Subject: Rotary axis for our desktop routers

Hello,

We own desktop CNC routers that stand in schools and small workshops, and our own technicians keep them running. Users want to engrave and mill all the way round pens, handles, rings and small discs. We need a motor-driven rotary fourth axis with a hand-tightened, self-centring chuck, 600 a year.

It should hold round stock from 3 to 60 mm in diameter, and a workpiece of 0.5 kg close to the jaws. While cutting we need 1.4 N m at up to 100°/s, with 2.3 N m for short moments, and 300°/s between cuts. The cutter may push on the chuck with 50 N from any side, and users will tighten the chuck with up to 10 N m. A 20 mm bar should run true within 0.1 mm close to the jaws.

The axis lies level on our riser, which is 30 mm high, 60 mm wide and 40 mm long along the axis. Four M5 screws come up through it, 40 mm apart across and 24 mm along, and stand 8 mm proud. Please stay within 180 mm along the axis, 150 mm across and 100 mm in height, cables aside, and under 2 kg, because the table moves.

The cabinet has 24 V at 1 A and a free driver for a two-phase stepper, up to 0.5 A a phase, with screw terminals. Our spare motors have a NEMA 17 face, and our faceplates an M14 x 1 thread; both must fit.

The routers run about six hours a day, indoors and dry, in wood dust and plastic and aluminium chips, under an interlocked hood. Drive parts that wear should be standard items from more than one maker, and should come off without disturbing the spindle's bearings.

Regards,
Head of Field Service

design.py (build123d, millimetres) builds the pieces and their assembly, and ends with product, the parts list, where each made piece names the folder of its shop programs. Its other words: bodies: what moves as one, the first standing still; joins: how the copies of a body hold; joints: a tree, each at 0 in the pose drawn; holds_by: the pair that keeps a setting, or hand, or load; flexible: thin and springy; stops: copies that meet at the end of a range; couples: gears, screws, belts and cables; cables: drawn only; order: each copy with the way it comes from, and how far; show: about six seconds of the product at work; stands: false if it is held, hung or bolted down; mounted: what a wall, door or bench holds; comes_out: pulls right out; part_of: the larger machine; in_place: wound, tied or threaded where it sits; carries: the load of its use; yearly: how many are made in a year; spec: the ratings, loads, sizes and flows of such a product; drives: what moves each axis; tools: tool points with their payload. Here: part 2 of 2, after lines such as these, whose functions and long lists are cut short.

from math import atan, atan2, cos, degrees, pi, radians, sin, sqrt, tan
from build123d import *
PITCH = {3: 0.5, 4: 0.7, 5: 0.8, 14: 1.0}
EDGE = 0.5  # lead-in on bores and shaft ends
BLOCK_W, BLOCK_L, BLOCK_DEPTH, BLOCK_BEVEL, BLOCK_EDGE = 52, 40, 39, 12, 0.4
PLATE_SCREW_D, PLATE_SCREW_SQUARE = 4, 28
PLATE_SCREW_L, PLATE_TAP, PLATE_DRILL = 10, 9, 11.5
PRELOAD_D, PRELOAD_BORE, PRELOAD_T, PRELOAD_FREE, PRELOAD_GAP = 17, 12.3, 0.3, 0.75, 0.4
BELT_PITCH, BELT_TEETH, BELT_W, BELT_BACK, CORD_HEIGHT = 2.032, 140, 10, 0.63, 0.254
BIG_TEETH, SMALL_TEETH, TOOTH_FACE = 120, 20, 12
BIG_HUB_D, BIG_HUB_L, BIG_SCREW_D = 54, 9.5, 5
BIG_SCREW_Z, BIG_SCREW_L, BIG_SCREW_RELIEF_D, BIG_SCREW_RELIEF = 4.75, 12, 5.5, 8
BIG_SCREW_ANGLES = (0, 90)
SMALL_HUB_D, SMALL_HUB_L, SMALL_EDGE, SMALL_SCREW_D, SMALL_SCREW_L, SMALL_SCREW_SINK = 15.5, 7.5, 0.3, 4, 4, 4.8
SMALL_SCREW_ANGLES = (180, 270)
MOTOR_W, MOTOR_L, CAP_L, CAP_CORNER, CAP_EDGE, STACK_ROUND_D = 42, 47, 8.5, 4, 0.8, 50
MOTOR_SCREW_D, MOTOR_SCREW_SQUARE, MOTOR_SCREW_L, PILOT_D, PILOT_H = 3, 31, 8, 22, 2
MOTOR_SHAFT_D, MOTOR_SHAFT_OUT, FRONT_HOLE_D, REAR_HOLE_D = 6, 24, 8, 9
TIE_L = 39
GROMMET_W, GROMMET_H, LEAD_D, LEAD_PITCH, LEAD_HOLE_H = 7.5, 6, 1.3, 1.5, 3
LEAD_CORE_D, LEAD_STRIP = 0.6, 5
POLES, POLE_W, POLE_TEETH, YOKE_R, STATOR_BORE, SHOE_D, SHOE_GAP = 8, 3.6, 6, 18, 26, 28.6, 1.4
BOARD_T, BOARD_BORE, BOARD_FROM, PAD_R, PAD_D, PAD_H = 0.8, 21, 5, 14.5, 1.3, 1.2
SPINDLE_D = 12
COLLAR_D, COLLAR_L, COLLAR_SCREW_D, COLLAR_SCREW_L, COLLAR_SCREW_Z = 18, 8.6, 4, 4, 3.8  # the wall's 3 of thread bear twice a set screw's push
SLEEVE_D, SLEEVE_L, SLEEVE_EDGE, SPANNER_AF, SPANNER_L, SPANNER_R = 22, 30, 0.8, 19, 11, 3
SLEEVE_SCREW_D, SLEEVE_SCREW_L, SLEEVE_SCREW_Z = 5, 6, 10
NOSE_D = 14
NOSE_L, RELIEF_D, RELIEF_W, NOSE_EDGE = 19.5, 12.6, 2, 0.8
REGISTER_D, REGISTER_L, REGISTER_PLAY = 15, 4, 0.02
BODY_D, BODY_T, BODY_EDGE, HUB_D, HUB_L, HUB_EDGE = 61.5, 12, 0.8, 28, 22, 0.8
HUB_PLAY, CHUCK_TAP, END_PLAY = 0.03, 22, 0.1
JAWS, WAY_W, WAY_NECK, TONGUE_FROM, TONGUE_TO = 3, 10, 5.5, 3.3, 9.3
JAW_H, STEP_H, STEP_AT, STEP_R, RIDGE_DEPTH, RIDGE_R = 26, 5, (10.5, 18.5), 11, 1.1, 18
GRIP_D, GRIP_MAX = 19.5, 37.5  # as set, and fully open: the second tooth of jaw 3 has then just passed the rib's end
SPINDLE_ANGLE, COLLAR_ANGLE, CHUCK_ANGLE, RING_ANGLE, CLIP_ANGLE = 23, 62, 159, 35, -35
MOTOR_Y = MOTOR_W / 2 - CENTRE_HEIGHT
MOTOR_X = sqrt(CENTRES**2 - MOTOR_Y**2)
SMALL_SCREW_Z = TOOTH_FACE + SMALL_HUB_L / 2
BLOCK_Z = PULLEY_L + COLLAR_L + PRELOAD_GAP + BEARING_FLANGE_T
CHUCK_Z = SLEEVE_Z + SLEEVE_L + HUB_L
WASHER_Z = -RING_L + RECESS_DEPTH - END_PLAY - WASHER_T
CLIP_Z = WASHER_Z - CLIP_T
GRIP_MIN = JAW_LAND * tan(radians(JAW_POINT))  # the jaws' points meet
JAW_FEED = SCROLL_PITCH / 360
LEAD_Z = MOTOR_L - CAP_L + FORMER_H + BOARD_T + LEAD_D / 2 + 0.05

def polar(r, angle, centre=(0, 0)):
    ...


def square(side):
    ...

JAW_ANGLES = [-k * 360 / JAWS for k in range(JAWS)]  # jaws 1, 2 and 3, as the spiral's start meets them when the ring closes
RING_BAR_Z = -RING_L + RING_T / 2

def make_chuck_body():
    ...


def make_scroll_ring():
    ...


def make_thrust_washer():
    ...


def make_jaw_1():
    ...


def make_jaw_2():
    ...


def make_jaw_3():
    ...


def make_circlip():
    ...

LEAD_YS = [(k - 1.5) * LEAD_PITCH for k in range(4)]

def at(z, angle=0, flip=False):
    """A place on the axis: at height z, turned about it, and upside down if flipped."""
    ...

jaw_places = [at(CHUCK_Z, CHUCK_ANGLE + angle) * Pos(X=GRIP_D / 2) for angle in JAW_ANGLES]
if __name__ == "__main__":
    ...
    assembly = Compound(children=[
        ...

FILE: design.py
        at(CHUCK_Z, CHUCK_ANGLE) * make_chuck_body(),  # Chuck body-1
        at(CHUCK_Z, RING_ANGLE) * make_scroll_ring(),  # Scroll ring-1
        at(CHUCK_Z + WASHER_Z) * make_thrust_washer(),  # Thrust washer-1
        at(CHUCK_Z + CLIP_Z, CLIP_ANGLE) * make_circlip(),  # Circlip-1
        jaw_places[0] * make_jaw_1(),  # Jaw 1-1
        jaw_places[1] * make_jaw_2(),  # Jaw 2-1
        jaw_places[2] * make_jaw_3(),  # Jaw 3-1
    ])


# ---------------------------------------------------------------- the product
def copies(name, count=1):
    return [f"{name}-{k + 1}" for k in range(count)]


def way(angle):
    return [*polar(1, angle), 0]


def set_screw_steps(name, angles, travel):
    return [{"put": [copy], "from": way(angle), "travel": travel} for copy, angle in zip(copies(name, len(angles)), angles)]


def thread(male, d, start, end):
    return {"male": male, "d": d, "pitch": PITCH[d], "from": start, "to": end}


def radial_threads(d, angles, z, outside, bore):
    return [thread(False, d, [*polar(outside / 2, angle), z], [*polar(bore / 2, angle), z]) for angle in angles]


def lead(colour, y, path):
    """A motor lead from its pad, through the grommet, and on through (x, y, z) counted from where it leaves the motor; and its tinned end."""
    x0, z0 = MOTOR_X + MOTOR_W / 2, BLOCK_Z + LEAD_Z
    points = [(MOTOR_X + PAD_R + PAD_D / 2, MOTOR_Y + y, z0), (x0, MOTOR_Y + y, z0 - 0.5)] + [(x0 + dx, MOTOR_Y + dy, z0 + dz) for dx, dy, dz in path]
    ways = [(1, 0, 0), (1, 0, -0.25)] + [tuple(Vector(points[min(k + 1, len(points) - 1)]) - Vector(points[k - 1])) for k in range(2, len(points))]
    through = [["frame", p, tuple(Vector(w).normalized())] for p, w in zip(points, ways)]
    _, end, heading = through[-1]
    return [{"d": LEAD_D, "finish": f"{colour} plastic", "through": through},
            {"d": LEAD_CORE_D, "finish": "tin", "through": [through[-1], ["frame", tuple(Vector(end) + Vector(heading) * LEAD_STRIP), heading]]}]


MOTOR = "hybrid stepper motor 17HW8405N-12A, NEMA 17 face, 42 x 47, round 6 mm shaft, 1.8 deg, 2 phases, 24 V drive, 0.5 A, 33 ohm"
BEARING = "flanged ball bearing F6001ZZ C3 12x28x8"
BIG_PULLEY = f"timing pulley MXL, ISO 5294, {BIG_TEETH} teeth, bore {SPINDLE_D} H7, hub and two flanges, for a belt {BELT_W} wide"
SMALL_PULLEY = f"timing pulley MXL, ISO 5294, {SMALL_TEETH} teeth, bore {MOTOR_SHAFT_D} H7, hub and flange, for a belt {BELT_W} wide"
# name: (copies, grams each, material, finish)
MOTOR_FIXED = {"Motor front cap": (1, 23, "aluminium A380", "aluminium"), "Motor stator": (1, 150, "electrical steel M400-50A", "black paint"),
               "Motor rear cap": (1, 20, "aluminium A380", "aluminium"), "Motor coil former": (2, 1.5, "PA6", "white plastic"),
               "Motor coil": (POLES, 4, "copper", "copper"), "Motor connection board": (1, 0.5, "FR4", "green plastic"),
               "Motor grommet": (1, 0.1, "PA6", "#cfc9a8 plastic"), "Motor tie screw": (4, 2.4, "steel", "zinc steel"),
               "Motor bearing outer ring": (2, 2.8, "bearing steel 100Cr6", "steel"), "Motor wave washer": (1, 0.2, "spring steel", "blackened steel")}
MOTOR_TURNING = {"Motor shaft": (1, 15, "stainless steel 303", "stainless steel"), "Motor rotor core": (2, 44, "electrical steel M400-50A", "steel"),
                 "Motor magnet": (1, 6, "neodymium", "nickel"), "Motor front spacer": (1, 0.1, "PA6", "black plastic"),
                 "Motor rear spacer": (1, 0.1, "PA6", "white plastic"), "Motor bearing inner ring": (2, 1.1, "bearing steel 100Cr6", "steel")}
motor_fixed, motor_turning = ([copy for name, row in parts.items() for copy in copies(name, row[0])] for parts in (MOTOR_FIXED, MOTOR_TURNING))
motor_pieces = {name: {"bought": MOTOR, "grams": grams, "material": material, "finish": finish} for name, (_, grams, material, finish) in (MOTOR_FIXED | MOTOR_TURNING).items()}
motor_pieces["Motor front cap"]["threads"] = [thread(False, MOTOR_SCREW_D, [x, y, 0], [x, y, CAP_L]) for x, y in square(MOTOR_SCREW_SQUARE)]
motor_pieces["Motor tie screw"]["threads"] = [thread(True, MOTOR_SCREW_D, [0, 0, CAP_L - TIE_L], [0, 0, -TIE_L])]
SHUT, OPEN = (GRIP_MIN - GRIP_D) / 2, (GRIP_MAX - GRIP_D) / 2  # the jaws' travel
ABOVE, BELOW = [0, 0, 1], [0, 0, -1]

product = {
    "name": "CNC rotary fourth axis with three-jaw chuck, belt-driven 1 : 6",
    "yearly": 600,
    "pieces": {
        "Bearing block": {"folder": "bearing_block", "material": "aluminium 6061-T6", "finish": "aluminium"},
        "Motor plate": {"folder": "motor_plate", "material": "aluminium 6061-T6", "finish": "aluminium"},
        "Spindle": {"folder": "spindle", "material": "steel C45", "finish": "steel"},
        "Spindle collar": {"folder": "spindle_collar", "material": "free-cutting steel 11SMnPb30", "finish": "nickel"},
        "Adapter sleeve": {"folder": "adapter_sleeve", "material": "steel C45", "finish": "nickel",
                           "threads": [thread(True, NOSE_D, [0, 0, SLEEVE_L + REGISTER_L + RELIEF_W], [0, 0, SLEEVE_L + NOSE_L])]},
        "Chuck body": {"folder": "chuck_body", "material": "alloy steel 42CrMo4", "finish": "steel",  # 30 HRC as sold
                       "threads": [thread(False, NOSE_D, [0, 0, REGISTER_L + EDGE - HUB_L], [0, 0, CHUCK_TAP - HUB_L])]},
        "Scroll ring": {"folder": "scroll_ring", "material": "alloy steel 42CrMo4", "finish": "blackened steel"},  # 30 HRC as sold
        "Thrust washer": {"folder": "thrust_washer", "material": "stainless steel 304", "finish": "stainless steel"},
        **{f"Jaw {n + 1}": {"folder": f"jaw_{n + 1}", "material": "case-hardening steel 16MnCr5", "finish": "steel"} for n in range(JAWS)},
        "Bearing outer ring": {"bought": BEARING, "material": "bearing steel 100Cr6", "finish": "steel", "grams": 17},
        "Bearing inner ring": {"bought": BEARING, "material": "bearing steel 100Cr6", "finish": "steel", "grams": 6},
        "Shim": {"bought": "shim washer DIN 988 12x18x1", "material": "steel", "finish": "blackened steel", "grams": 1.1},
        "Preload washer": {"bought": f"wave spring washer {PRELOAD_BORE}x{PRELOAD_D}x{PRELOAD_T}, 3 waves, free height {PRELOAD_FREE}, 70 N at {PRELOAD_GAP}",
                           "material": "spring steel", "finish": "blackened steel", "grams": 0.3},
        "Spindle pulley": {"bought": BIG_PULLEY, "material": "aluminium 6061-T6", "finish": "aluminium", "grams": 220,
                           "threads": radial_threads(BIG_SCREW_D, BIG_SCREW_ANGLES, BIG_SCREW_Z, BIG_HUB_D - 2 * BIG_SCREW_RELIEF, SPINDLE_D)},
        "Pulley flange": {"bought": BIG_PULLEY, "material": "aluminium 5052-H32", "finish": "aluminium", "grams": 6.8},
        "Motor pulley": {"bought": SMALL_PULLEY, "material": "aluminium 6061-T6", "finish": "aluminium", "grams": 5.8,
                         "threads": radial_threads(SMALL_SCREW_D, SMALL_SCREW_ANGLES, SMALL_SCREW_Z, SMALL_HUB_D, MOTOR_SHAFT_D)},
        "Circlip": {"bought": "circlip DIN 471 28x1.5", "material": "spring steel", "finish": "blackened steel", "grams": 2.9, "flexible": True},
        "Belt": {"bought": "timing belt B140MXL, 140 teeth, 10 wide", "material": "rubber CR", "finish": "black rubber", "grams": 3.5},
        "Plate screw": {"bought": f"ISO7380 M{PLATE_SCREW_D}x{PLATE_SCREW_L}", "finish": "stainless steel"},
        "Motor screw": {"bought": f"ISO7380 M{MOTOR_SCREW_D}x{MOTOR_SCREW_L}", "finish": "stainless steel"},
        "Sleeve set screw": {"bought": f"ISO4026 M{SLEEVE_SCREW_D}x{SLEEVE_SCREW_L}", "finish": "blackened steel"},
        "Collar set screw": {"bought": f"ISO4026 M{COLLAR_SCREW_D}x{COLLAR_SCREW_L}", "finish": "blackened steel"},
        "Pulley set screw": {"bought": f"ISO4026 M{BIG_SCREW_D}x{BIG_SCREW_L}", "finish": "blackened steel"},
        "Motor pulley set screw": {"bought": f"ISO4026 M{SMALL_SCREW_D}x{SMALL_SCREW_L}", "finish": "blackened steel"},
        **motor_pieces,
    },
    "bodies": {
        "frame": ["Bearing block-1", "Motor plate-1", "Belt-1", *copies("Bearing outer ring", 2), *motor_fixed],
        "spindle": ["Spindle-1", "Shim-1", "Adapter sleeve-1", "Preload washer-1", "Spindle collar-1", "Spindle pulley-1", "Chuck body-1", "Thrust washer-1", "Circlip-1",
                    *(copy for name in ("Bearing inner ring", "Pulley flange", "Sleeve set screw", "Collar set screw", "Pulley set screw") for copy in copies(name, 2))],
        "rotor": [*motor_turning, "Motor pulley-1", *copies("Motor pulley set screw", 2)],
        "scroll": ["Scroll ring-1"],
        **{f"jaw {n + 1}": [f"Jaw {n + 1}-1"] for n in range(JAWS)},
    },
    "joins": [
        *[[copy, "Bearing block-1", "press"] for copy in copies("Bearing outer ring", 2)],
        ["Bearing inner ring-2", "Spindle-1", "press"],
        ["Adapter sleeve-1", "Spindle-1", "press"],
        ["Circlip-1", "Chuck body-1", "snap"],
    ],
    "joints": [
        {"name": "A axis", "type": "hinge", "on": "frame", "moves": "spindle", "at": [0, 0, BLOCK_Z + BLOCK_L / 2], "axis": ABOVE},
        {"name": "motor", "type": "hinge", "on": "frame", "moves": "rotor", "at": [MOTOR_X, MOTOR_Y, BLOCK_Z + MOTOR_L / 2], "axis": ABOVE},
        {"name": "scroll", "type": "hinge", "on": "spindle", "moves": "scroll", "at": [0, 0, CHUCK_Z + RING_BAR_Z], "axis": ABOVE,
         "range": [SHUT / JAW_FEED, OPEN / JAW_FEED], "holds_by": ["Scroll ring-1", "Jaw 1-1"]},
        *[{"name": f"jaw {n + 1}", "type": "slide", "on": "spindle", "moves": f"jaw {n + 1}", "at": [*polar(GRIP_D, CHUCK_ANGLE + angle), CHUCK_Z + BODY_T / 2],
           "axis": way(CHUCK_ANGLE + angle), "range": [SHUT, OPEN], "comes_out": True} for n, angle in enumerate(JAW_ANGLES)],
    ],
    "stops": [{"joint": "scroll", "at": SHUT / JAW_FEED, "between": ["Jaw 1-1", "Jaw 2-1"]}],
    "couples": [
        {"follows": "motor", "drive": "A axis", "ratio": BIG_TEETH / SMALL_TEETH, "between": ["Motor pulley-1", "Spindle pulley-1"], "belt": "Belt-1"},
        *[{"follows": f"jaw {n + 1}", "drive": "scroll", "ratio": JAW_FEED, "between": [f"Jaw {n + 1}-1", "Scroll ring-1"]} for n in range(JAWS)],
    ],
    # Rated: at 0.35 A the motor gives 0.25 N m, and the belt passes on 95 %, pulling 36 N of the 45 that it bears for good. Cuts are taken within this, up to 100 deg/s.
    # Peak: at 0.5 A and a standstill it gives 0.4 N m, so 2.3 N m to start the spindle and 2.4 to hold it; the belt's 62 N is then borne for moments only.
    # The top speed, the motor's 300 rpm, is for moves between cuts: 0.7 N m is left there, and the payload asks 0.2. Without current the spindle can be turned back.
    # The MXL grooves' play is 0.3 degrees at the spindle, once a reversed load overcomes the belt's friction.
    "drives": [{"joint": "A axis", "by": ["Motor stator-1", "Motor shaft-1"], "rated": 1.4, "peak": 2.3, "speed": 300, "brake": False}],
    "tools": [{"on": "Chuck body-1", "at": [0, 0, CHUCK_Z + JAW_H], "payload_kg": 0.5}],
    # One rail: 24 V DC, 1 A, from the host machine's cabinet, where its stop button cuts it, into a bipolar chopper driver.
    # A phase takes 0.35 A rms for good (8 W in all, shed through the plate and the block) and 0.5 A briefly.
    # The driver's screw terminals take the motor's four 26 AWG leads, stripped and tinned: blue B-, red B+, black A+, green A-.
    # The axis has no brake, encoder, sensor or fan, and no cable crosses a joint.
    "cables": [
        *lead("#2f7fd0", LEAD_YS[0], [(6, -4, -8), (14, -7, -17), (27, -10, -24), (43, -13, -24), (68, -16, -18)]),
        *lead("#d0203a", LEAD_YS[1], [(8, -2, -6), (20, -2, -13), (31, -2, -13), (42, -2, -9), (70, -2, 6)]),
        *lead("black", LEAD_YS[2], [(7, 2, -3), (17, 6, -4), (28, 10, -1), (41, 14, 8), (58, 20, 28)]),
        *lead("#18a890", LEAD_YS[3], [(6, 7, -2), (11, 19, -2), (22, 31, 3), (46, 47, 16)]),
    ],
    # Every screw goes in with medium thread locker; the ways and the spiral are greased.
    "order": [
        {"put": ["Bearing block-1"]},
        {"put": ["Bearing outer ring-1", "Bearing inner ring-1"], "from": BELOW, "travel": 12},
        {"put": ["Motor plate-1"], "from": BELOW, "travel": 10},
        {"put": copies("Plate screw", 4), "from": BELOW, "travel": 14},
        {"group": "arbor", "steps": [
            {"put": ["Spindle-1"]},
            {"put": ["Adapter sleeve-1"], "from": ABOVE, "travel": 28},  # pressed home, with its screw holes over the flats
            *set_screw_steps("Sleeve set screw", [SPINDLE_ANGLE, SPINDLE_ANGLE + 180], 10),
            {"put": ["Shim-1"], "from": BELOW, "travel": 80},
            {"put": ["Bearing outer ring-2", "Bearing inner ring-2"], "from": BELOW, "travel": 80}]},  # pressed by its inner ring, up to the shim
        {"put": ["@arbor"], "from": ABOVE, "travel": 82},  # pressed by the front bearing's flange; the spindle slides through the rear one
        {"put": ["Preload washer-1"], "from": BELOW, "travel": 38},
        {"put": ["Spindle collar-1"], "from": BELOW, "travel": 38},  # held with 70 N against the sleeve's nose while its screws are locked
        *set_screw_steps("Collar set screw", [COLLAR_ANGLE, COLLAR_ANGLE + 180], 8),
        # A gauge over both shafts sets the motor in its slots, to the centres at which its belt measures 25 N a span.
        # All four screws are tightened for good now, while no belt covers them.
        {"put": motor_fixed + motor_turning, "from": ABOVE, "travel": 32},
        {"put": copies("Motor screw", 4), "from": BELOW, "travel": 12},
        {"group": "belt drive", "steps": [
            {"put": ["Spindle pulley-1", *copies("Pulley flange", 2)]},
            {"put": ["Belt-1"], "in_place": "wound"},  # an endless belt, looped slack over a flange
            {"put": ["Motor pulley-1"], "path": [[-6, 0, 0], [0, 0, 20]]}]},
        # One gripper on each pulley draws the belt taut, and both go on their shafts together; they come off so too, to change or tension the belt.
        {"put": ["@belt drive"], "from": BELOW, "travel": 28},
        *set_screw_steps("Pulley set screw", [SPINDLE_ANGLE + a for a in BIG_SCREW_ANGLES], 25),
        *set_screw_steps("Motor pulley set screw", SMALL_SCREW_ANGLES, 8),  # the drive is turned to bring each screw outward
        {"group": "chuck", "steps": [
            {"put": ["Chuck body-1"]},
            {"put": ["Scroll ring-1"], "from": BELOW, "travel": 25},
            {"put": ["Thrust washer-1"], "from": BELOW, "travel": 15},
            {"put": ["Circlip-1"], "from": BELOW, "travel": 14},
            # The spiral's start is set before way 1. Each jaw is pushed into the way with its dots, up to the rib, and the ring winds in 1, 2 and 3 in turn.
            *[{"put": [f"Jaw {n + 1}-1"], "from": way(CHUCK_ANGLE + angle), "travel": 25} for n, angle in enumerate(JAW_ANGLES)]]},
        {"put": ["@chuck"], "from": ABOVE, "travel": 23},  # screwed on with 8 N m against the sleeve's flats, so that the drive can't undo it
        # Last, the jaws are closed on a loading ring and their lands are trued, with the axis indexing in its own bearings; chuck and spindle then stay a pair.
    ],
    "show": [
        {"move": {"scroll": 540}, "seconds": 1},
        {"move": {"scroll": -540}, "seconds": 1.5},
        {"move": {"A axis": 90}, "seconds": 0.6},
        {"move": {"A axis": 180}, "seconds": 0.6},
        {"move": {"A axis": 720}, "seconds": 2, "steady": True},
        {"move": {"scroll": 0}, "seconds": 0.8},
    ],
    # At work the spindle lies level and the mounting face looks down, on a riser of 25 or more; the open belt needs the host's guard.
    "carries": [{"on": [f"Jaw {n + 1}-1" for n in range(JAWS)], "newtons": 5, "way": [0, -1, 0]}],
    "stands": False,
    "mounted": ["Bearing block-1"],
    "part_of": "desktop CNC router",
    # The loads are those that the pieces must survive: 2.4 N m is the stalled motor's torque, 6 x 0.4, and the 50 N pass through the axis.
    # The ring is spun by hand and tightened with two loose 5 mm bars, which are tools: 10 N m gives each jaw about 750 N.
    "spec": {"grams": 1550, "size": [125, 82, 155.5], "volts": 24, "mates": [["Motor plate-1", "NEMA 17"], ["Bearing block-1", "M5"], ["Adapter sleeve-1", "M14x1"]],
             "loads": [{"joint": "A axis", "newton_metres": 2.4}, {"joint": "scroll", "newton_metres": 10},
                       {"on": "Chuck body-1", "newtons": 50, "way": [0, -1, 0], "at": [0, BODY_D / 2, CHUCK_Z + BODY_T / 2]}],
             "work": [{"drive": "scroll", "by": "hand", "out": "jaw 1", "travel": OPEN - SHUT, "newtons": 100}]},
}
